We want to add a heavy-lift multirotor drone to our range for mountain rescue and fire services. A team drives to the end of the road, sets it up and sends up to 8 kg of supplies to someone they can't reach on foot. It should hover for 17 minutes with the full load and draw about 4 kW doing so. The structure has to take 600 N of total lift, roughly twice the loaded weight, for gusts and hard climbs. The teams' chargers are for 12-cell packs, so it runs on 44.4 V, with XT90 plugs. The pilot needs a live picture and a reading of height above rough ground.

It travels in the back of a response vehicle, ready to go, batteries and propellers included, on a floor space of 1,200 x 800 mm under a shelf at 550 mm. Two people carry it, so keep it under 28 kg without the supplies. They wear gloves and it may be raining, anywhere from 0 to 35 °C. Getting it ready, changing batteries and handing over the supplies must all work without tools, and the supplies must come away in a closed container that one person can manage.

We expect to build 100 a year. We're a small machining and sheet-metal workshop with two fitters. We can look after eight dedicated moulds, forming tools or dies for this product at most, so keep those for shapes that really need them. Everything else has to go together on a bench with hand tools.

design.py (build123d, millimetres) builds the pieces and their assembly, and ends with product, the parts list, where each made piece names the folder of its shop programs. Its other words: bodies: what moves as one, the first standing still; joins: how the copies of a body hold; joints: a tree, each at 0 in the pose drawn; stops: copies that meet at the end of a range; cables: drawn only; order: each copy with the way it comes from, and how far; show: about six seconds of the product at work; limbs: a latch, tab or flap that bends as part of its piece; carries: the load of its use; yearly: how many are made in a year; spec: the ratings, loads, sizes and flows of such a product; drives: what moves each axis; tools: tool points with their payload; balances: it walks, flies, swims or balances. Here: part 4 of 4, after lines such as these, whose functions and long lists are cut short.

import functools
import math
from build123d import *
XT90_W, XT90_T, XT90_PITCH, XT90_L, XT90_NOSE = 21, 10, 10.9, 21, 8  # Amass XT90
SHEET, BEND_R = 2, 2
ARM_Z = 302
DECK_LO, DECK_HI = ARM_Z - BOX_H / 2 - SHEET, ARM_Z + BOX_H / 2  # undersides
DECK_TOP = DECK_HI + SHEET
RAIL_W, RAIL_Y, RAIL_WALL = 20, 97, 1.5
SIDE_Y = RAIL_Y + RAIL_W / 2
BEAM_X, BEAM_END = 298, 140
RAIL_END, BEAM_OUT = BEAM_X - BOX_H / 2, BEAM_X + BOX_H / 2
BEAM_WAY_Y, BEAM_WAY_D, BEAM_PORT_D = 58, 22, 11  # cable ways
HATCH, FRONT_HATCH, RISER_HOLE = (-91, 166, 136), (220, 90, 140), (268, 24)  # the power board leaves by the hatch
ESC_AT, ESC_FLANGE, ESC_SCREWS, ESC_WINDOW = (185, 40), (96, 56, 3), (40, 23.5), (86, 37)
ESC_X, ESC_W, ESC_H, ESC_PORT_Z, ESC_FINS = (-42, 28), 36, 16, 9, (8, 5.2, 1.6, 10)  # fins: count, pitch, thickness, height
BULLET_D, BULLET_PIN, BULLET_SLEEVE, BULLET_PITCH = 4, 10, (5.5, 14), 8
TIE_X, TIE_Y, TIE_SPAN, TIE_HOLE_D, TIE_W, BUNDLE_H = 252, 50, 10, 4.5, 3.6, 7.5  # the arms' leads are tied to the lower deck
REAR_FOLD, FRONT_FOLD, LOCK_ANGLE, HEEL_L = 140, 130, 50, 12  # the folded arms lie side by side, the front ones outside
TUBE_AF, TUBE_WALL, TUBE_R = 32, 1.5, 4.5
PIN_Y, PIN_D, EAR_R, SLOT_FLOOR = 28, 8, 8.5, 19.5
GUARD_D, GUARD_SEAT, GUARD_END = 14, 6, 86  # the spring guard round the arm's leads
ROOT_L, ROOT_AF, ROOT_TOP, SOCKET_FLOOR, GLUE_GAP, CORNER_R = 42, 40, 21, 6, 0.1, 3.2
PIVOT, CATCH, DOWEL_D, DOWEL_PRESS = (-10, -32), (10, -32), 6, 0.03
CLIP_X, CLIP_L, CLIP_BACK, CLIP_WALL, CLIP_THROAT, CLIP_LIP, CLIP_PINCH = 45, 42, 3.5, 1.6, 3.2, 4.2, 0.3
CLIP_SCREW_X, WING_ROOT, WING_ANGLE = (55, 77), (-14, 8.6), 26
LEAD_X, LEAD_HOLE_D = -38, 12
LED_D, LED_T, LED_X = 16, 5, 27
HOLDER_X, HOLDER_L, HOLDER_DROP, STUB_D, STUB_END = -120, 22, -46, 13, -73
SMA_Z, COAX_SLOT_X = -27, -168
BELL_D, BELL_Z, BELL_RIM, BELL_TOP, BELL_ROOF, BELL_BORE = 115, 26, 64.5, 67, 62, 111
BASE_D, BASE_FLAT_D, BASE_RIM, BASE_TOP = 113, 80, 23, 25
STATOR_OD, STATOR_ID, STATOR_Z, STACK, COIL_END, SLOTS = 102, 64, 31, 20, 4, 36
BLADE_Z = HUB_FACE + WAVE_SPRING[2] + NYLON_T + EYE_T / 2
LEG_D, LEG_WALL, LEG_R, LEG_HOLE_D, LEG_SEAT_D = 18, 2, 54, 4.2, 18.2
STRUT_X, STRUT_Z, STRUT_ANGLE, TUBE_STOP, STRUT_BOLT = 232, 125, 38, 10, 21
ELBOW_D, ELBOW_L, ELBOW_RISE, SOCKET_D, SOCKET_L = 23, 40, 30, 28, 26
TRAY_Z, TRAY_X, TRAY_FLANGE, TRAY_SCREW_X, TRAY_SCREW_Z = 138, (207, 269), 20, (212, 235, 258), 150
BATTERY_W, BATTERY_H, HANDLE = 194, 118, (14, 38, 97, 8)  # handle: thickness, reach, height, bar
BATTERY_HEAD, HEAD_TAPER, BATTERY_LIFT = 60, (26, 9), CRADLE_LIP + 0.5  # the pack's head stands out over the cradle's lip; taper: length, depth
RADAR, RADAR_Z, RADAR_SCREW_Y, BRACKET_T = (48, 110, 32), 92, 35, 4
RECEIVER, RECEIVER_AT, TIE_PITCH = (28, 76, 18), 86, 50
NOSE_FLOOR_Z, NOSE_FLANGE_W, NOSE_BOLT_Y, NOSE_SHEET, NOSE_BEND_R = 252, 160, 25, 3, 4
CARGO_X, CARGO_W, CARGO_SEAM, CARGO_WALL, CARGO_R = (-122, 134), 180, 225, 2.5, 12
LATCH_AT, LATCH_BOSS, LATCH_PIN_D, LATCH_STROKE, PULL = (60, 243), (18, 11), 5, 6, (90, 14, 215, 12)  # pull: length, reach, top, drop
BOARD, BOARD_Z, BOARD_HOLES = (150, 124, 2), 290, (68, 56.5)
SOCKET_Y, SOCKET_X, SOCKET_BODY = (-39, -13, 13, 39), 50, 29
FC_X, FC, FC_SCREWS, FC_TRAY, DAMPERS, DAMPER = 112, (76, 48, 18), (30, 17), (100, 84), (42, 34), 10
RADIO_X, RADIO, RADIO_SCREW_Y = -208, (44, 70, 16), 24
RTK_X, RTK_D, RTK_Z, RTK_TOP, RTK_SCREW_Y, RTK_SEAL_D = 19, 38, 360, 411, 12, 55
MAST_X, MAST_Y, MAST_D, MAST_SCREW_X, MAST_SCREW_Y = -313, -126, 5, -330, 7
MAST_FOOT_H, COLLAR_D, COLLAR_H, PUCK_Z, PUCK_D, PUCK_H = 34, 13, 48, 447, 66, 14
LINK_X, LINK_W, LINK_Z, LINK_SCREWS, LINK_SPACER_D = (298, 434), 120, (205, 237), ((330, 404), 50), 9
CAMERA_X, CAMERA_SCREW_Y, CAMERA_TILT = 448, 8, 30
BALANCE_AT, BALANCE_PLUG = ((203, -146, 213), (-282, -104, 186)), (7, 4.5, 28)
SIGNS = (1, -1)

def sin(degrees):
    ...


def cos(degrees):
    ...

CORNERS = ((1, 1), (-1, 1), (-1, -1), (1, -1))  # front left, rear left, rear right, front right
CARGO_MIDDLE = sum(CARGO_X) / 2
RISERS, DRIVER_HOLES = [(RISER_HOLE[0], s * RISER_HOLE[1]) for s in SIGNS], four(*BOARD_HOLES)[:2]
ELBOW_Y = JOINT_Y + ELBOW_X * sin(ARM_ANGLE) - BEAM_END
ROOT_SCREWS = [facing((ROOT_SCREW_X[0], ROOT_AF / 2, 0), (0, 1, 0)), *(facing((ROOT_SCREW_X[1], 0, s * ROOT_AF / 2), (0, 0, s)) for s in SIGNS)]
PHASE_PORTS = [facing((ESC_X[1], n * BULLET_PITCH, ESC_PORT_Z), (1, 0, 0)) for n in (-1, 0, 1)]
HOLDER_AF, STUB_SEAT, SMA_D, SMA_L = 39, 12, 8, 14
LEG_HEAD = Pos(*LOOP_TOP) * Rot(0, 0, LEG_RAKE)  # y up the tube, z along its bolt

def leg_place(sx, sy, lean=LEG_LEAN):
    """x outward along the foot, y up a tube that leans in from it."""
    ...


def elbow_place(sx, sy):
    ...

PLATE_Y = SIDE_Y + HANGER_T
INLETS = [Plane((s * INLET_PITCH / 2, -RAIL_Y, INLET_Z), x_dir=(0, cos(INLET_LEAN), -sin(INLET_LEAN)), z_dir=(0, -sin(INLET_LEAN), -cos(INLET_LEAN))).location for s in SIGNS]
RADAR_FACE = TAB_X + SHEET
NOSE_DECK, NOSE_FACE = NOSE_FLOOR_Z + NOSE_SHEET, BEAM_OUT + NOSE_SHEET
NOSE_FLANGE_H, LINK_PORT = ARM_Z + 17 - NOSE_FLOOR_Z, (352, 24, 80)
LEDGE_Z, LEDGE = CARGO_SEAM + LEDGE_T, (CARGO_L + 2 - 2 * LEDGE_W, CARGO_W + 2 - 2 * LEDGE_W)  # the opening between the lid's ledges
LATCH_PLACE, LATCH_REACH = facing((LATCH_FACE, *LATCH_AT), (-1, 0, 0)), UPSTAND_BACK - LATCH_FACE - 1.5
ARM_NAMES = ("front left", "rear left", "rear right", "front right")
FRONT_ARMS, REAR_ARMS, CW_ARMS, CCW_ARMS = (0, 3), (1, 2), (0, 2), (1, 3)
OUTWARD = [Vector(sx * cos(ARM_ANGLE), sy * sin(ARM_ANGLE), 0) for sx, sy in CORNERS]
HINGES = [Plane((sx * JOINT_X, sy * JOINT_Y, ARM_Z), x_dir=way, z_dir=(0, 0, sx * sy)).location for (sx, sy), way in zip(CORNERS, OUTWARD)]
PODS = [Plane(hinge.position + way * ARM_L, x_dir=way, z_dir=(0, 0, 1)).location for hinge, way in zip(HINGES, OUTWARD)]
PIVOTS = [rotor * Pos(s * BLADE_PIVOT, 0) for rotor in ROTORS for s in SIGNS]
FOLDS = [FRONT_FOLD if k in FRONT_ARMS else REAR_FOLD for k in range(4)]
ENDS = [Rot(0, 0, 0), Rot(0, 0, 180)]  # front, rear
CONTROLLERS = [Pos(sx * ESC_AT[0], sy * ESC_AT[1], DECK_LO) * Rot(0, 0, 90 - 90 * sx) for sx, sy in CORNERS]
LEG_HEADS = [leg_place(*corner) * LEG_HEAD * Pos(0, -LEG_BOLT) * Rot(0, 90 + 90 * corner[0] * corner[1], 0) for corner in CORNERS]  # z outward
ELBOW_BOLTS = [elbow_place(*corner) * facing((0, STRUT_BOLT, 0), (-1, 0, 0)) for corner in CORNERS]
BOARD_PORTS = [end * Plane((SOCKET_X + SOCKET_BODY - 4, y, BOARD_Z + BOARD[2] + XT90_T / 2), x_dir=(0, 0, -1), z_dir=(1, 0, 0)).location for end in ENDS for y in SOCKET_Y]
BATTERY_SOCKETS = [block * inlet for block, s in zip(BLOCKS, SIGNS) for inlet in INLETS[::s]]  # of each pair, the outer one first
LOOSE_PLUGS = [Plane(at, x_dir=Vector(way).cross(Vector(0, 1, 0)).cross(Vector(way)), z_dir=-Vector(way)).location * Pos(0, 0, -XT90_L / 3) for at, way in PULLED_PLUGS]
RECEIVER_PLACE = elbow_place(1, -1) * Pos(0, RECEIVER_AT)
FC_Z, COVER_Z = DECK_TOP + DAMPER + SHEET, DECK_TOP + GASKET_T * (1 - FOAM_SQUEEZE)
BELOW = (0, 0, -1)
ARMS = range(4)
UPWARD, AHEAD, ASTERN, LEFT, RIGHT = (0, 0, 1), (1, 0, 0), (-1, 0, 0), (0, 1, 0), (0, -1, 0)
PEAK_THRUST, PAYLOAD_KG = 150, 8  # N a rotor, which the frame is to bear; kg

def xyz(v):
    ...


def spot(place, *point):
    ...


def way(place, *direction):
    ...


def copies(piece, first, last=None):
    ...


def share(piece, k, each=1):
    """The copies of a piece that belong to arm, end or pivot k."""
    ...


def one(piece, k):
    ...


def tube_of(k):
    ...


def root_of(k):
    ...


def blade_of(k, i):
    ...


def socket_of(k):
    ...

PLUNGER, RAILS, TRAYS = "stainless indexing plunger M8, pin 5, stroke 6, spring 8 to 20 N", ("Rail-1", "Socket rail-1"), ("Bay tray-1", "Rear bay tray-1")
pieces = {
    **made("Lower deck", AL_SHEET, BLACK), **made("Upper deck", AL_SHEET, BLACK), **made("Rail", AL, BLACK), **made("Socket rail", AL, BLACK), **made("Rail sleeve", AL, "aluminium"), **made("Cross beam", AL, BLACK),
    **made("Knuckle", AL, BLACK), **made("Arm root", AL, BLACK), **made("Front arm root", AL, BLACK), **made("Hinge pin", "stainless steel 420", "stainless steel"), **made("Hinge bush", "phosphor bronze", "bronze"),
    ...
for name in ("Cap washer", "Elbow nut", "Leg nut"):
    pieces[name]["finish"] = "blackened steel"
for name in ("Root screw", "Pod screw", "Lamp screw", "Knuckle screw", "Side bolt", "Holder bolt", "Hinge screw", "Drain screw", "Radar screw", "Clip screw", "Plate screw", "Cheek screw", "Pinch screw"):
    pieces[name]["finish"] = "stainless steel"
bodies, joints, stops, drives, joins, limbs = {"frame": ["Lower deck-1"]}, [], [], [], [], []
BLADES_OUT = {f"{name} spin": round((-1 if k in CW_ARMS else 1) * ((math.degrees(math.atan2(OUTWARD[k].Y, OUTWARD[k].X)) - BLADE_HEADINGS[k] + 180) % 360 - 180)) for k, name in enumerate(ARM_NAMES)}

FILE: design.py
for k, name in enumerate(ARM_NAMES):
    arm, lever, rotor, hinge_axis = f"{name} arm", f"{name} lever", f"{name} rotor", way(HINGES[k], 0, 0, 1)
    spin, spread, beam = -1 if k in CW_ARMS else 1, {f"{name} clip wing {n}": WING_ANGLE for n in (1, 2)}, one("Cross beam", int(k in REAR_ARMS))
    bodies[arm] = [tube_of(k), root_of(k), *(c for piece, each in (("Guard liner", 1), ("Hinge bush", 2), ("Catch pin", 1), ("Root screw", 3), ("Motor pod", 1), ("Pod clamp screw", 2), ("Pod screw", 4), ("Lamp screw", 2), ("Lead grommet", 1),
                                                                   ("Lamp dome", 1), ("Lamp", 1), ("Motor base", 1), ("Motor screw", 4), ("Stator", 1), ("Bearing outer ring", 2), ("Outer spacer", 2)) for c in share(piece, k, each))]
    bodies[lever] = [one("Lock lever", k), one("Lock clip", k), *share("Clip screw", k, 2)]
    bodies[rotor] = [c for piece, each in (("Motor shaft", 1), ("Bearing inner ring", 2), ("Inner spacer", 1), ("Shaft washer", 1), ("Shaft screw", 1), ("Bell", 1), ("Magnet ring", 1), ("Hub", 1), ("Hub screw", 4), ("Hub cap", 1),
                                           ("Blade sleeve", 2), ("Blade washer", 4), ("Wave spring", 2), ("Cap washer", 2), ("Blade screw", 2)) for c in share(piece, k, each)]
    joints += [
        {"name": f"{name} lock", "type": "hinge", "on": "frame", "moves": lever, "at": spot(HINGES[k], *PIVOT, 0), "axis": way(HINGES[k], 0, 0, -1), "range": [0, LOCK_ANGLE],
         "after": spread, "holds_by": [one("Lock clip", k), tube_of(k)]},
        {"name": f"{name} fold", "type": "hinge", "on": "frame", "moves": arm, "at": spot(HINGES[k], 0, PIN_Y, 0), "axis": hinge_axis, "range": [0, FOLDS[k]],
         "after": {**spread, f"{name} lock": LOCK_ANGLE, **BLADES_OUT}, "holds_by": [one("Lock lever", k), one("Catch pin", k)]},
        {"name": f"{name} spin", "type": "hinge", "on": arm, "moves": rotor, "at": spot(PODS[k], 0, 0, BELL_Z), "axis": [0, 0, spin]}]
    stops += [{"joint": f"{name} fold", "at": end, "between": [root_of(k), one("Knuckle", k)]} for end in (0, FOLDS[k])]
    stops.append({"joint": f"{name} lock", "at": LOCK_ANGLE, "between": [one("Lock lever", k), one("Knuckle", k)]})
    # Direct drive, 0.095 N m an ampere: 74 N in hover at 2,900 rpm and 2.9 N m (81 N and 3.2 N m at 33 kg); about 145 N at 4,100 rpm and 5.5 N m on full packs.
    drives.append({"joint": f"{name} spin", "by": [one("Stator", k), one("Magnet ring", k)], "rated": 4.0, "peak": 5.5, "speed": 24600, "brake": False})
    limbs += [{"name": f"{name} clip wing {i + 1}", "of": one("Lock clip", k), "box": [[CLIP_X - 1, WING_ROOT[0], min(0, s * 25)], [CLIP_X + CLIP_L + 1, 25, max(0, s * 25)]],
               "at": spot(HINGES[k], CLIP_X, WING_ROOT[0], s * WING_ROOT[1]), "axis": way(HINGES[k], s, 0, 0), "range": [0, WING_ANGLE]} for i, s in enumerate(SIGNS)]
    for i, s in enumerate(SIGNS):
        blade = f"{name} blade {i + 1}"
        bodies[blade] = [blade_of(k, i), one("Blade leaf", 2 * k + i)]
        joins.append([*bodies[blade], "overmould"])
        joints.append({"name": f"{blade} pivot", "type": "hinge", "on": rotor, "moves": blade, "at": spot(PIVOTS[2 * k + i], 0, 0, BLADE_Z), "axis": [0, 0, -s], "range": [-2, 182],
                       "holds_by": [one("Blade washer", 4 * k + 2 * i + 1), blade_of(k, i)]})
    joins += [*([piece, root_of(k), "press"] for piece in (one("Catch pin", k), one("Guard liner", k), *share("Hinge bush", k, 2))), [one("Guard grommet", k), one("Knuckle", k), "press"],
              [one("Knuckle", k), beam, "glue"], [one("Harness tie", k), "Lower deck-1", "tie"], *([sleeve, RAILS[n], "glue"] for n, sleeve in enumerate(share("Rail sleeve", k, 2))),
              [tube_of(k), root_of(k), "glue"], [one("Motor pod", k), tube_of(k), "clamp"], [one("Lamp", k), one("Lamp dome", k), "glue"], [one("Stator", k), one("Motor base", k), "glue"],
              *([ring, one("Motor base", k), "press"] for ring in share("Bearing outer ring", k, 2)), *([plug, one("Speed controller", k), "press"] for plug in share("Phase plug", k, 3)),
              [one("Magnet ring", k), one("Bell", k), "glue"], [one("Lead grommet", k), one("Motor pod", k), "press"], [one("Beam grommet", k), beam, "press"],
              [one("Leg loop", k), one("Foot elbow", k), "glue"], [one("Foot sleeve", k), one("Leg loop", k), "press"],
              *([insert, socket_of(k), "press"] for insert in share("Socket insert", k, 2)), [one("Canopy bracket", k), "Canopy-1", "glue"], [one("Canopy insert", k), one("Canopy bracket", k), "press"],
              *([piece, "Lower deck-1", "press"] for piece in (one("Hanger nut", k), one("Standoff", k), *share("Flange nut", k, 4))), [one("Cover nut", k), "Upper deck-1", "press"],
              [one("Cheek insert", k), "Radar bracket-1", "press"], [one("Battery socket", k), one("Plug guard", k // 2), "glue"]]
# The knob is pulled to free the drawer; pushed home, the drawer latches itself.
DRAWER_TRAVEL = CARGO_W
bodies.update({"drawer": ["Cargo box-1", "Drain insert-1", "Drain screw-1", "Lid strip-1", "Drawer lid-1"], "latch": ["Latch pin-1"]})
joints += [{"name": "cargo latch", "type": "slide", "on": "frame", "moves": "latch", "at": xyz(LATCH_PLACE.position), "axis": list(ASTERN), "range": [0, LATCH_STROKE], "holds_by": ["Latch body-1", "Latch pin-1"]},
           {"name": "cargo drawer", "type": "slide", "on": "frame", "moves": "drawer", "at": [CARGO_MIDDLE, 0, LEDGE_Z], "axis": list(LEFT), "range": [0, DRAWER_TRAVEL], "comes_out": True,
            "after": {"cargo latch": LATCH_STROKE}, "holds_by": ["Latch pin-1", "Cargo box-1"]}]
stops.append({"joint": "cargo drawer", "at": 0, "between": ["Cargo box-1", "Cargo lid-1"]})
for e, k in enumerate(FRONT_ARMS):
    bodies[f"{ARM_NAMES[k]} arm"] += [one(piece, e) for piece in ("Antenna holder", "Arm antenna", "Antenna plug", "Holder bolt", "Holder nut")]
    joins += [[one(piece, e), one("Antenna holder", e), "glue"] for piece in ("Arm antenna", "Antenna plug")]
for e in (0, 1):
    joins += [*([nut, TRAYS[e], "press"] for nut in share("Tray nut", e, 3) + share("Gate nut", e, 2) + share("Clamp nut", e, 4)), [one("Battery cradle", e), TRAYS[e], "glue"],
              *([strap, piece, "tie"] for strap in share("Battery strap", e, 2) for piece in (one("Battery", e), TRAYS[e])),
              *([liner, one("Leg strut", e), "glue"] for liner in share("Clamp liner", e, 2)), [one("Beam grommet", 4 + e), "Nose floor-1", "press"], [one("Port grommet", e), "Cross beam-1", "press"],
              [one("Beam grommet", 6 + e), "Upper deck-1", "press"], [one("Port grommet", 2 + e), "Lower deck-1", "press"],
              [one("Tab nut", e), "Bay tray-1", "press"], [one("Nose insert", e), "Nose rib-1", "press"], [one("Cable tie", e), "Receiver-1", "tie"], [one("Cable tie", e), "Leg strut-1", "tie"]]
joins += [*([socket, "Power board-1", "solder"] for socket in copies("Board socket", 1, 8)), *([one("Board plug", n), one("Board socket", n), "press"] for n in range(8)),
          ["Tail post-1", "Canopy-1", "glue"], ["Canopy insert-5", "Tail post-1", "press"], ["Nose rib-1", "Nose cover-1", "glue"], ["Drain insert-1", "Cargo box-1", "press"],
          ["Lid insert-1", "Cargo lid-1", "press"], ["Lid strip-1", "Cargo box-1", "glue"], ["Lid strip-1", "Drawer lid-1", "glue"], ["Seam gutter-1", "Nose cover-1", "glue"], ["Roof seal-1", "Antenna stand-1", "glue"], ["Hatch gasket-1", "Upper deck-1", "glue"],
          ["Mast collar-1", "Mast foot-1", "clamp"], ["Mast-1", "Mast collar-1", "glue"], ["Puck seat-1", "Mast-1", "glue"]]


# ---- Wiring

def cable(d, finish, *points):
    return {"d": d, "finish": finish, "through": [[p[2] if len(p) > 2 else "frame", xyz(p[0]), xyz(Vector(p[1]).normalized())] for p in points]}


# The leads cross the hinge inside a close-wound spring guard, as in a door loop. It is held in the knuckle's grommet and slides in the root's liner: folding draws 68 of it out in an arc
# round the pin, and as the arm opens it pushes itself and the leads back in, so nothing can lie between the joint faces. Beyond it the leads lie in the tube in a loose coil with 105 to spare
SLACK_X, SLACK_R, SLACK_PITCH, SLACK_TURNS = 110, 10.5, 45, 3
PHASE_LANES, LAMP_LANE, COAX_LANE = ((2.35, 90), (2.35, 210), (2.35, 330)), (4.2, 30), (4.2, 270)  # places in the bundle: radius, degrees


def across(lane):
    return lane[0] * cos(lane[1]), lane[0] * sin(lane[1])


def through_hinge(k, lane):
    """From inside the cross beam through the knuckle and the guard, and round the coil in the tube."""
    (sx, sy), arm, out, (side, rise) = CORNERS[k], f"{ARM_NAMES[k]} arm", OUTWARD[k], across(lane)
    up = sx * sy * rise
    start, lead = sx * sy * lane[1], SLACK_PITCH / (2 * math.pi * SLACK_R)
    coil = [(spot(HINGES[k], SLACK_X + SLACK_PITCH * turned_by / 360, SLACK_R * cos(start + turned_by), SLACK_R * sin(start + turned_by)), way(HINGES[k], lead, -sin(start + turned_by), cos(start + turned_by)), arm)
            for turned_by in range(0, 360 * SLACK_TURNS + 1, 90)]
    return [*(((sx * (BEAM_X - side), sy * y, ARM_Z + rise), (0, sy, 0)) for y in (BEAM_WAY_Y + 22, BEAM_END + ELBOW_Y - 9)), (spot(HINGES[k], -GUARD_SEAT + 1, side, up), out),
            *((spot(HINGES[k], x, side, up), out, arm) for x in (SOCKET_FLOOR, GUARD_END)), *coil]


def arm_lead(k, d, finish, lane, start, *end):
    """From a speed controller under the tie, through the beam and the hinge and along the tube."""
    (sx, sy), (side, rise) = CORNERS[k], across(lane)
    return cable(d, finish, (start, (sx, 0, 0)), ((sx * TIE_X, sy * (TIE_Y + side), DECK_LO + SHEET + 3.2 + rise), (sx, 0.3 * sy, 0.1)), ((sx * RAIL_END, sy * (BEAM_WAY_Y + side), ARM_Z + rise), (sx, 0, 0.3)),
                 *through_hinge(k, lane), (spot(PODS[k], HOLDER_X, sx * sy * 2 * side, math.copysign(5.5, rise) + rise), OUTWARD[k], f"{ARM_NAMES[k]} arm"), *end)


def plug_tail(place, pole):
    return spot(place, 0, pole * XT90_PITCH / 2, XT90_L), way(place, 0, 0, 1)


def into(place, pole):
    point, direction = plug_tail(place, pole)
    return point, -Vector(direction)


RED, DARK = "red rubber", "black rubber"
POLES = ((-1, RED), (1, DARK))
POWER_D, PHASE_D, SIGNAL_D, COAX_D = 4.5, 4, 3, 2.5
BOARD_TOP, FC_PORT_Z, FC_BACK, FC_FRONT = BOARD_Z + BOARD[2], FC_Z + FC[2] / 2, FC_X - FC[0] / 2, FC_X + FC[0] / 2
CAN_PORT, CONTROLLER_PORTS, LINK_SUPPLY, RADAR_SUPPLY = (36, 55), ((-36, 7.4), (-36, -9)), (36, -6), (36, 8)  # plugs on the board
RISER_X, PACK_END = TRAY_X[1] + 5, -BATTERY_W / 2

# Rails: 44.4 V, 90 A in hover at 30 kg (104 A at 33 kg) and 245 A for seconds, from two fused packs in parallel, which are plugged only when charged alike. Each has two anti-spark XT90 plugs on 12 AWG leads.
#        12 V 2 A and 5 V 2 A from two step-down converters, each behind its own fuse and suppressor; a third converter makes a standby 5 V from the 12 V.
# Motors: each has an 80 A controller (61 A peak) in the lower deck, fed by an XT90 pair (12 AWG) from the board; its three phase leads (12 AWG) run through the arm and end in bullets. No brakes or encoders.
#         A controller loses 25 W in hover: its fins and the deck, on which it is bedded in thermal paste, shed that at 0.8 K/W in the rotors' wash and 1.9 K/W in still air.
#         It is commanded by CAN on a 0.15 m stub, falls back on its own PWM line, and reports volts, current and temperature.
# Lamps: 12 V output of each controller. Data link: 12 V from the board, data to the flight controller, two antenna leads; the camera hangs on it.
# Flight controller: one lead brings 5 V and the motors' CAN, a second the standby 5 V, the bus voltage, four PWM lines and the radar's own CAN; each 5 V has two contacts.
#         It feeds and reads the GNSS puck, the RTK antenna, the telemetry radio and the receiver. Radar: 12 V and CAN from the board.
# Plugs on the board: JST GH with 4 ways for the controllers, 5 for the radar, 6 and 11 for the flight controller; JST ZE with 2 for the data link.
# Stop: the transmitter's motor stop, or loss of both CAN and PWM, cuts the controllers; pulling the battery plugs isolates the aircraft.
cables = []
for k, (sx, sy) in enumerate(CORNERS):
    arm, out, controller, port = f"{ARM_NAMES[k]} arm", OUTWARD[k], CONTROLLERS[k], BOARD_PORTS[(3, 4, 7, 0)[k]]
    cables += [cable(POWER_D, finish, plug_tail(port, pole), *((spot(controller, x, pole * XT90_PITCH / 2, z), (sx, 0, 0)) for x, z in ((ESC_X[0] - 22, 6), (ESC_X[0], ESC_PORT_Z)))) for pole, finish in POLES]
    cables.append(cable(SIGNAL_D, "grey rubber", ((sx * CAN_PORT[0], sy * CAN_PORT[1], BOARD_TOP), UPWARD), ((sx * (CAN_PORT[0] + 14), sy * (CAN_PORT[1] - 6), BOARD_TOP + 13), (sx, -0.3 * sy, 0)),
                        (spot(controller, ESC_X[0], sx * sy * 13, ESC_PORT_Z), (sx, 0, 0))))
    cables.append(cable(GUARD_D, "blackened steel", (spot(HINGES[k], -GUARD_SEAT, 0, 0), out), (spot(HINGES[k], 0, 0, 0), out), *((spot(HINGES[k], x, 0, 0), out, arm) for x in (SOCKET_FLOOR, GUARD_END))))
    for lane, n, finish in zip(PHASE_LANES, (0, -1, 1), (RED, DARK, "yellow rubber")):
        side, rise = across(lane)
        cables.append(arm_lead(k, PHASE_D, finish, lane, spot(controller * PHASE_PORTS[1 + sx * sy * n], 0, 0, BULLET_SLEEVE[1]), (spot(PODS[k], LEAD_X - 18, sx * sy * side, rise - 3), out, arm),
                               *((spot(PODS[k], LEAD_X - 0.8 - rise, sx * sy * side, z), UPWARD, arm) for z in (TUBE_AF / 2 - 2, STATOR_Z - COIL_END))))
    cables.append(arm_lead(k, 2, DARK, LAMP_LANE, spot(controller, ESC_X[1], sx * sy * 13, ESC_PORT_Z), (spot(PODS[k], LEAD_X, sx * sy * 7, -5), out, arm), (spot(PODS[k], LED_X, 0, 0), out, arm)))
    end, socket, inlet = SIGNS[k // 2], BATTERY_SOCKETS[k], BOARD_PORTS[(2, 1, 5, 6)[k]]
    for pole, finish in POLES:
        tail = Vector(spot(socket, 0, pole * XT90_PITCH / 2, -SOCKET_BODY))
        cables.append(cable(POWER_D, finish, (tail, way(socket, 0, 0, -1)), ((tail.X - 6 * end, -ESC_AT[1] - ESC_W / 2, ARM_Z + 3 + 4 * (k % 2)), (-0.4 * end, 1, 0.3)), into(inlet, pole)))
for plug, (x, sag) in zip(LOOSE_PLUGS, ((-253, None), (-242, (-212, -128, 188)), (242, (205, -130, 206)), (253, None))):
    for pole, finish in POLES:
        lane = x + 2.5 * pole
        cables.append(cable(POWER_D, finish, ((lane, PACK_END, 243), RIGHT), ((lane, -PLATE_Y - 15, 224), (0, -0.4, -1)), *([(Vector(sag) + (0, 0, 3 * pole), (-x, -40, 0))] if sag else []), into(plug, pole)))
for lane in (-2, 0, 2):
    cables += [cable(1.6, "white rubber", ((236 + lane, PACK_END, 236), RIGHT), ((236 + lane, -PLATE_Y - 18, 230), (0, -1, -0.5)), (Vector(BALANCE_AT[0]) + (BALANCE_PLUG[0] / 2, 0, -lane), ASTERN)),
               cable(1.6, DARK, ((-263 + lane, PACK_END, 232), RIGHT), ((-275 + lane, -105, 222), (-1, 0, -1)), (Vector(BALANCE_AT[1]) + (lane, 0, BALANCE_PLUG[2] / 2), BELOW))]
for k in FRONT_ARMS:
    sy, arm, out = CORNERS[k][1], f"{ARM_NAMES[k]} arm", OUTWARD[k]
    cables.append(cable(COAX_D, DARK, ((LINK_PORT[0], sy * 32, LINK_Z[1]), UPWARD), ((LINK_PORT[0], sy * 32, NOSE_DECK + 4), UPWARD), ((NOSE_FACE + 2, sy * BEAM_WAY_Y, ARM_Z - 4), ASTERN), *through_hinge(k, COAX_LANE)[:-4],
                        (spot(PODS[k], COAX_SLOT_X - 24, 0, -10), out, arm), (spot(PODS[k], COAX_SLOT_X, 0, -TUBE_AF / 2 + 1), out + Vector(0, 0, -0.7), arm), (spot(PODS[k], HOLDER_X - 8 - SMA_L, 0, SMA_Z), out, arm)))
    cables.append(cable(1.1, DARK, *((spot(PODS[k], HOLDER_X + x, 0, z), direction, arm) for x, z, direction in ((-8, SMA_Z, out), (-4, SMA_Z, out), (0, SMA_Z - 4, BELOW), (0, HOLDER_DROP + STUB_SEAT, BELOW)))))
cables += [
    *(cable(4, "grey rubber", ((*port, BOARD_TOP), UPWARD), ((port[0] + 20, 2 * port[1], BOARD_TOP + 22), (1, 0.4 * s, 0)), ((x - 20, y, DECK_HI - 14), AHEAD), ((x, y, DECK_TOP), (0.3, 0, 1)), ((x + 16, s * FC[1] / 2, FC_PORT_Z), (0, -s, 0)))
      for port, (x, y), s in zip(CONTROLLER_PORTS, DRIVER_HOLES, SIGNS)),
    cable(3.5, DARK, ((MAST_X - PUCK_D / 2 + 1, MAST_Y, PUCK_Z + 3), ASTERN), ((MAST_X - 45, MAST_Y, PUCK_Z - 10), BELOW), ((MAST_X - 11, MAST_Y, PUCK_Z - 52), BELOW), ((MAST_X - 17, MAST_Y + 4, DECK_TOP + 26), (0, 0.3, -1)),
          ((MAST_X - 14, MAST_Y + 30, DECK_TOP + 3), (0.3, 1, 0)), ((MAST_X + 20, -RAIL_Y + 10, DECK_TOP + 3), AHEAD), ((-10, -RAIL_Y + 10, DECK_TOP + 3), AHEAD), ((40, -40, FC_PORT_Z - 4), (1, 1, 0.2)), ((FC_BACK, -17, FC_PORT_Z), AHEAD)),
    cable(COAX_D, DARK, ((RTK_X, 0, RTK_Z), BELOW), ((RTK_X + 12, 0, FC_PORT_Z), AHEAD), ((FC_BACK, 0, FC_PORT_Z), AHEAD)),
    cable(SIGNAL_D, "grey rubber", ((RADIO_X + RADIO[0] / 2, 22, DECK_TOP + 8), AHEAD), ((RTK_X, 30, FC_PORT_Z - 4), AHEAD), ((FC_BACK, 12, FC_PORT_Z), AHEAD)),
    cable(SIGNAL_D, "grey rubber", ((LINK_PORT[0], 3, LINK_Z[1]), UPWARD), ((LINK_PORT[0], 3, ARM_Z - 24), UPWARD), ((BEAM_OUT + 8, 2.5, ARM_Z), ASTERN), ((RAIL_END - 8, 2.5, ARM_Z), ASTERN), ((FC_FRONT + 25, 8, FC_PORT_Z), ASTERN), ((FC_FRONT, 8, FC_PORT_Z), ASTERN)),
    cable(SIGNAL_D, RED, ((LINK_PORT[0], -3, LINK_Z[1]), UPWARD), ((LINK_PORT[0], -3, ARM_Z - 24), UPWARD), ((BEAM_OUT + 8, -2.5, ARM_Z), ASTERN), ((RAIL_END - 8, -2.5, ARM_Z), ASTERN),
          ((LINK_SUPPLY[0] + 18, LINK_SUPPLY[1], BOARD_TOP + 18), ASTERN), ((*LINK_SUPPLY, BOARD_TOP), BELOW)),
    cable(COAX_D, DARK, ((CAMERA_X - 10.5, 0, NOSE_FLOOR_Z - 17), ASTERN), ((LINK_X[1] - 7.5, 0, LINK_Z[1] - 2.5), ASTERN)),
    cable(SIGNAL_D, DARK, ((RADAR_FACE - 22, RADAR[1] / 2, RADAR_Z), LEFT), ((RISER_X, 76, TRAY_Z - 14), UPWARD), ((RISER_X, 76, TRAY_Z + TRAY_FLANGE), UPWARD), ((RISER_X, RISER_HOLE[1] + 4, DECK_LO - 30), (0, -0.3, 1)), ((*RISERS[0], DECK_LO + SHEET), UPWARD),
          ((RISER_HOLE[0] - 28, 16, BOARD_TOP + 22), ASTERN), ((RADAR_SUPPLY[0] + 18, RADAR_SUPPLY[1], BOARD_TOP + 22), ASTERN), ((*RADAR_SUPPLY, BOARD_TOP), BELOW)),
    cable(SIGNAL_D, DARK, (spot(RECEIVER_PLACE, 6, RECEIVER[1] / 2, LEG_D / 2 + 6), way(RECEIVER_PLACE, 0, 1, 0)), ((RISER_X - 14, -SIDE_Y - 8, STRUT_Z - 4), (0.6, 0.8, 0.1)), ((RISER_X + 1, -88, TRAY_Z + 4), UPWARD),
          ((RISER_X, -RISER_HOLE[1] - 4, DECK_LO - 30), (0, 0.3, 1)), ((*RISERS[1], DECK_LO + SHEET), UPWARD), ((RISER_HOLE[0] - 32, -20, DECK_HI), (-1, 0.1, 0.7)), ((FC_FRONT, -12, FC_PORT_Z), ASTERN))]


# ---- Order of assembly

def put(names, direction=None, travel=0, **more):
    return {"put": [names] if isinstance(names, str) else names, **({"from": xyz(direction), "travel": travel} if direction else {}), **more}


def group(name, *steps):
    return {"group": name, "steps": list(steps)}


def each(piece, first, places, travel, sign=1):
    """One step a copy, each along its own axis."""
    return [put(one(piece, first + n), way(at, 0, 0, sign), travel) for n, at in enumerate(places)]


def arm_steps(k):
    name, out, hinge, top = ARM_NAMES[k], OUTWARD[k], HINGES[k], Vector(way(HINGES[k], 0, 0, 1))
    bearing = [[one("Bearing outer ring", 2 * k + i), one("Bearing inner ring", 2 * k + i)] for i in (0, 1)]
    washers, left, e = share("Blade washer", k, 4), way(PODS[k], 0, 1, 0), FRONT_ARMS.index(k) if k in FRONT_ARMS else None
    antenna = [] if e is None else [put(one("Antenna holder", e), out, 180), put(one("Holder bolt", e), -Vector(left), 50), put(one("Holder nut", e), left, 12), put(one("Arm antenna", e), BELOW, 20), put(one("Antenna plug", e), -out, 10)]
    return [
        *(group(f"{name} blade {i + 1}", put(one("Blade leaf", 2 * k + i)), put(blade_of(k, i), UPWARD, 10)) for i in (0, 1)),
        group(f"{name} bell", put(one("Bell", k)), put(one("Magnet ring", k), BELOW, 30)),
        group(f"{name} motor", put(one("Motor base", k)), put(one("Stator", k), UPWARD, 30), put(bearing[1], BELOW, 40), put(one("Outer spacer", 2 * k + 1), BELOW, 30), put(one("Motor shaft", k), UPWARD, 35),
              put(one("Inner spacer", k), BELOW, 30), put(bearing[0], BELOW, 25), put(one("Shaft washer", k), BELOW, 15), put(one("Shaft screw", k), BELOW, 25),
              put(f"@{name} bell", UPWARD, 45), put(one("Hub", k), UPWARD, 10), put(share("Hub screw", k, 4), UPWARD, 40), put(share("Blade sleeve", k, 2), UPWARD, 25), put(share("Wave spring", k, 2), UPWARD, 25), put(washers[::2], UPWARD, 25),
              put(f"@{name} blade {1 + (k in CCW_ARMS)}", UPWARD, 45), put(f"@{name} blade {1 + (k in CW_ARMS)}", UPWARD, 45), put(washers[1::2], UPWARD, 10), put(one("Hub cap", k), UPWARD, 10),
              put(share("Cap washer", k, 2), UPWARD, 10), put(share("Blade screw", k, 2), UPWARD, 35)),
        group(f"{name} lamp", put(one("Lamp dome", k)), put(one("Lamp", k), -out, 30)),
        group(f"{name} root", put(root_of(k)), put(one("Hinge bush", 2 * k), top, 20), put(one("Hinge bush", 2 * k + 1), -top, 20), put(one("Catch pin", k), UPWARD, 35), put(one("Guard liner", k), -out, 20)),
        group(f"{name} arm", put(tube_of(k)), *antenna, put(one("Motor pod", k), out, 90), put(f"@{name} lamp", out, 25),
              put(share("Pod clamp screw", k, 2), left, 20), *(put([*share("Pod screw", 2 * k + i, 2), one("Lamp screw", 2 * k + i)], s * Vector(left), 15) for i, s in enumerate(SIGNS)), put(f"@{name} root", -out, 45),
              *each("Root screw", 3 * k, [hinge * at for at in ROOT_SCREWS], 10), put([one("Lead grommet", k), one("Outer spacer", 2 * k)], UPWARD, 10), put(f"@{name} motor", UPWARD, 15), put(share("Motor screw", k, 4), BELOW, 45)),
        put(one("Guard grommet", k), out, 20), put(f"@{name} arm", out, 25), put(one("Hinge pin", k), top, 55), put(one("Disc springs", k), -top, 10), put(one("Hinge washer", k), -top, 10), put(one("Hinge screw", k), -top, 15),
        group(f"{name} lever", put(one("Lock lever", k)), put(one("Lock clip", k), way(hinge, 0, 1, 0), 10), put(share("Clip screw", k, 2), way(hinge, 0, 1, 0), 12)),
        put(f"@{name} lever", way(hinge, 0, -1, 0), 30, turn={"at": spot(hinge, *PIVOT, 0), "axis": way(hinge, 0, 0, -1), "angle": LOCK_ANGLE - 5}),
        put(one("Lever pin", k), top, 50), put(one("Hinge washer", 4 + k), -top, 10), put(one("Hinge screw", 4 + k), -top, 15),
        # The arm's leads are drawn down through the controller's window and plugged there; the controller is then lifted in.
        group(f"{name} controller", put(one("Speed controller", k)), put(share("Phase plug", k, 3), way(CONTROLLERS[k], 1, 0, 0), 25)),
        put(f"@{name} controller", path=[[0, 0, -30], [-40 * CORNERS[k][0], 0, 0], [0, 0, -200]]), put(share("Flange screw", k, 4), BELOW, 20)]


def station_steps(e):
    end, corners, name = ENDS[e], (FRONT_ARMS, REAR_ARMS)[e], ("front", "rear")[e]
    outward, clamps = way(end, 1, 0, 0), share("Strut clamp", e, 4)
    steps = [group(f"{ARM_NAMES[k]} leg", put(socket_of(k)), put(share("Socket insert", k, 2), UPWARD, 12), put(one("Leg loop", k), way(leg_place(*CORNERS[k]) * LEG_HEAD, 0, -1, 0), SOCKET_L + 5),
                   *each("Leg bolt", k, [LEG_HEADS[k]], 40), *each("Leg nut", k, [LEG_HEADS[k]], 12, -1), put(one("Foot sleeve", k), -Vector(outward), 70)) for k in corners]
    strut = [step for k in corners for step in (put(one("Foot elbow", k), way(elbow_place(*CORNERS[k]), 0, -1, 0), 25), *each("Elbow bolt", k, [ELBOW_BOLTS[k]], 35), *each("Elbow nut", k, [ELBOW_BOLTS[k]], 10, -1), put(f"@{ARM_NAMES[k]} leg", outward, 40))]
    radar = [] if e else [put(copies("Tab nut", 1, 2), ASTERN, 10), put("Radar bracket-1", AHEAD, 10), put(copies("Radar screw", 3, 4), AHEAD, 12), put("Radar altimeter-1", BELOW, 40), put(copies("Radar screw", 1, 2), AHEAD, 12),
                          *(put(names, side, 10) for n, side in enumerate((LEFT, RIGHT)) for names in (share("Cheek insert", n, 2), one("Radar cheek", n), share("Cheek screw", n, 3))),
                          put("Receiver-1", way(RECEIVER_PLACE, 0, 0, 1), 20), put(copies("Cable tie", 1, 2), in_place="tied")]
    return [*steps, group(f"{name} strut", put(one("Leg strut", e)), put(share("Clamp liner", e, 2), in_place="wound")),
            group(f"{name} station", put(TRAYS[e]), put(share("Tray nut", e, 3), LEFT, 10), put(share("Gate nut", e, 2), RIGHT, 10), put(share("Clamp nut", e, 4), UPWARD, 10), put(clamps[:2], BELOW, 10),
                  put(f"@{name} strut", BELOW, 20), put(clamps[2:], BELOW, 20), put(share("Clamp bolt", e, 4), BELOW, 35), *strut, *radar, put(one("Battery cradle", e), UPWARD, 25)),
            put(f"@{name} station", BELOW, 180), put([bolt for k in corners for bolt in share("Corner bolt", k, 2)], UPWARD, 55), put(share("Tray screw", e, 3), RIGHT, 10), put(share("Gate screw", e, 2), LEFT, 15)]


def beam_steps(e):
    corners = (FRONT_ARMS, REAR_ARMS)[e]
    return [group(f"beam {e + 1}", put(one("Cross beam", e)), *(put(one("Knuckle", k), (0, CORNERS[k][1], 0), 45) for k in corners),
                  put([c for k in corners for c in (*share("Knuckle screw", k, 2), one("Beam grommet", k))] + ["Port grommet-1"] * (e == 0), way(ENDS[e], -1, 0, 0), 12)),
            put(f"@beam {e + 1}", UPWARD, 50)]


order = [
    put("Lower deck-1"), put([*copies("Hanger nut", 1, 4), *copies("Flange nut", 1, 16)], UPWARD, 10), put([*copies("Standoff", 1, 4), *copies("Port grommet", 3, 4)], BELOW, 15), put(list(RAILS), UPWARD, 20), put(copies("Rail sleeve", 1, 8), UPWARD, 45),
    *(group(f"guard {e + 1}", put(one("Plug guard", e)), put(share("Battery socket", e, 2), way(INLETS[0], 0, 0, 1), 35)) for e in (0, 1)), put("@guard 1", BELOW, 40), put("@guard 2", BELOW, 40),
    put(copies("Bay gate", 1, 2), LEFT, 20), put(copies("Side bolt", 1, 4), LEFT, 20), put(copies("Side nut", 1, 4), RIGHT, 25),
    put(copies("Bay hanger", 1, 4), RIGHT, 20), put(copies("Side bolt", 5, 12), RIGHT, 20), put(copies("Side nut", 5, 12), LEFT, 25), put(copies("Bay plate", 1, 2), RIGHT, 20), put(copies("Plate screw", 1, 8), RIGHT, 10), *beam_steps(0), *beam_steps(1),
    group("nose floor", put("Data link-1"), put(copies("Link spacer", 1, 4), UPWARD, 10), put("Nose floor-1", UPWARD, 10), put(copies("Link screw", 1, 4), UPWARD, 90), put("Camera-1", BELOW, 50), put(copies("Camera screw", 1, 2), UPWARD, 10)),
    put("@nose floor", AHEAD, 40), put([*copies("Nose bolt", 1, 2), *copies("Beam grommet", 5, 6), "Port grommet-2"], AHEAD, 20), put(copies("Nose nut", 1, 2), ASTERN, 45),
    group("controller", put("Controller tray-1"), put("Flight controller-1", UPWARD, 10), put(copies("Controller screw", 1, 4), BELOW, 10)),
    group("upper deck", put("Upper deck-1"), put(copies("Cover nut", 1, 4), BELOW, 10), put([*copies("Damper", 1, 4), *copies("Beam grommet", 7, 8), "Hatch gasket-1"], UPWARD, 10), put(copies("Damper screw", 1, 4), BELOW, 10), put("@controller", UPWARD, 10), put(copies("Damper screw", 5, 8), UPWARD, 25),
          put(["Telemetry radio-1", "Antenna stand-1"], UPWARD, 15), put("RTK antenna-1", UPWARD, 10), put([*copies("Radio screw", 1, 2), *copies("Stand screw", 1, 2)], BELOW, 50), put("Roof seal-1", UPWARD, 60)),
    put("@upper deck", UPWARD, 20), put(copies("Deck bolt", 1, 8), UPWARD, 55), put(copies("Deck nut", 1, 8), BELOW, 12),
    group("board", put("Power board-1"), put(copies("Board socket", 1, 8), UPWARD, 10)), put("@board", path=[[0, 0, 4], [HATCH[0], 0, 0], [0, 0, 90]]), put(copies("Board screw", 1, 4), UPWARD, 60),
    *station_steps(0), *station_steps(1), *(step for k in ARMS for step in arm_steps(k)), put(copies("Harness tie", 1, 4), in_place="tied"),
    put(copies("Board plug", 1, 4), path=[[XT90_NOSE + 14, 0, 0], [0, 0, -60]]), put(copies("Board plug", 5, 8), path=[[-XT90_NOSE - 4, 0, 0], [0, 0, 60]]), put("Hatch cover-1", UPWARD, 20), put(copies("Cover screw", 1, 4), UPWARD, 12),
    group("nose", put("Nose cover-1"), put(["Nose rib-1", "Seam gutter-1"], BELOW, 120), put(copies("Nose insert", 1, 2), BELOW, 12)),
    put("@nose", UPWARD, 140), put(copies("Nose screw", 1, 2), BELOW, 12),
    group("canopy", put("Canopy-1"), put([*copies("Canopy bracket", 1, 4), "Tail post-1"], BELOW, 100), put(copies("Canopy insert", 1, 5), BELOW, 90)),
    put("@canopy", UPWARD, 170), put(copies("Canopy screw", 1, 4), BELOW, 90), put("Canopy screw-5", path=[[0, 0, -80], [90, 0, 0], [0, 0, -250]]),
    put("Mast foot-1", UPWARD, 10), put([*copies("Mast screw", 1, 2), "Mast bolt-1"], UPWARD, 45), put(copies("Mast nut", 1, 2), BELOW, 10), put("Mast collar-1", UPWARD, 20), put("Mast-1", UPWARD, 30),
    put(copies("Pinch screw", 1, 2), RIGHT, 30), put(copies("Pinch nut", 1, 2), LEFT, 6),
    group("puck", put("Puck seat-1"), put("GNSS puck-1", UPWARD, 10), put(copies("Puck screw", 1, 2), BELOW, 25)), put("@puck", UPWARD, 20),
    group("lid", put("Cargo lid-1"), put("Lid insert-1", ASTERN, 12)), put("@lid", BELOW, 160), put(copies("Hanger screw", 1, 4), BELOW, 65),
    group("box", put("Cargo box-1"), put("Drain insert-1", RIGHT, 12), put("Drain screw-1", RIGHT, 12), put("Lid strip-1", RIGHT, 10), put("Drawer lid-1", RIGHT, 175)), put("@box", LEFT, 260), put(["Latch body-1", "Latch pin-1"], ASTERN, 25),
    put(copies("Battery", 1, 2), path=[[0, 0, BATTERY_LIFT], [0, 300, 0]]), put(copies("Battery strap", 1, 4), in_place="wound"), put([*copies("Battery plug", 1, 4), "Balance plug-1"], RIGHT, 40), put("Balance plug-2", ASTERN, 60)]


def every(joint, values):
    return {f"{name} {joint}": value for name, value in zip(ARM_NAMES, values if isinstance(values, (list, tuple)) else [values] * 4)}


# The rear arms fold first and the front arms close on them, each to its own stop: 670 wide over the motors, against 1,080 spread.
REAR_STOWED = [fold * (k in REAR_ARMS) for k, fold in enumerate(FOLDS)]
product = {
    "name": "Folding heavy-lift rescue quadcopter", "yearly": 100, "pieces": pieces, "bodies": bodies, "joins": joins, "joints": joints, "stops": stops, "drives": drives, "limbs": limbs, "cables": cables, "order": order,
    "balances": True,
    "tools": [{"on": "Cargo box-1", "at": [CARGO_MIDDLE, 0, CARGO_SEAM - 30], "payload_kg": PAYLOAD_KG}],
    "carries": [{"on": ["Cargo box-1"], "newtons": round(PAYLOAD_KG * 9.81)}],
    "show": [{"move": {**every("clip wing 1", WING_ANGLE), **every("clip wing 2", WING_ANGLE), **BLADES_OUT}, "seconds": 0.4}, {"move": every("lock", LOCK_ANGLE), "seconds": 0.3},
             *({"move": every("fold", angles), "seconds": 0.6} for angles in (REAR_STOWED, FOLDS, REAR_STOWED, 0)),
             {"move": every("lock", 0), "seconds": 0.3}, {"move": {**every("clip wing 1", 0), **every("clip wing 2", 0), "cargo latch": LATCH_STROKE}, "seconds": 0.2},
             {"move": {"cargo drawer": 120}, "seconds": 0.4}, {"move": {"cargo drawer": 0}, "seconds": 0.4}, {"move": {"cargo latch": 0}, "seconds": 0.1},
             {"move": {**every("blade 1 pivot", 90), **every("blade 2 pivot", 90)}, "seconds": 0.8}, {"light": True, "seconds": 0.2},
             {"move": every("spin", 1440), "seconds": 2.2, "steady": True}],
    "spec": {"grams": 22000, "volts": 44.4, "watts": 4000, "run_hours": 0.28, "loads": [{"on": one("Motor base", k), "newtons": PEAK_THRUST, "way": [0, 0, 1], "at": spot(PODS[k], 0, 0, BASE_TOP)} for k in ARMS]}}
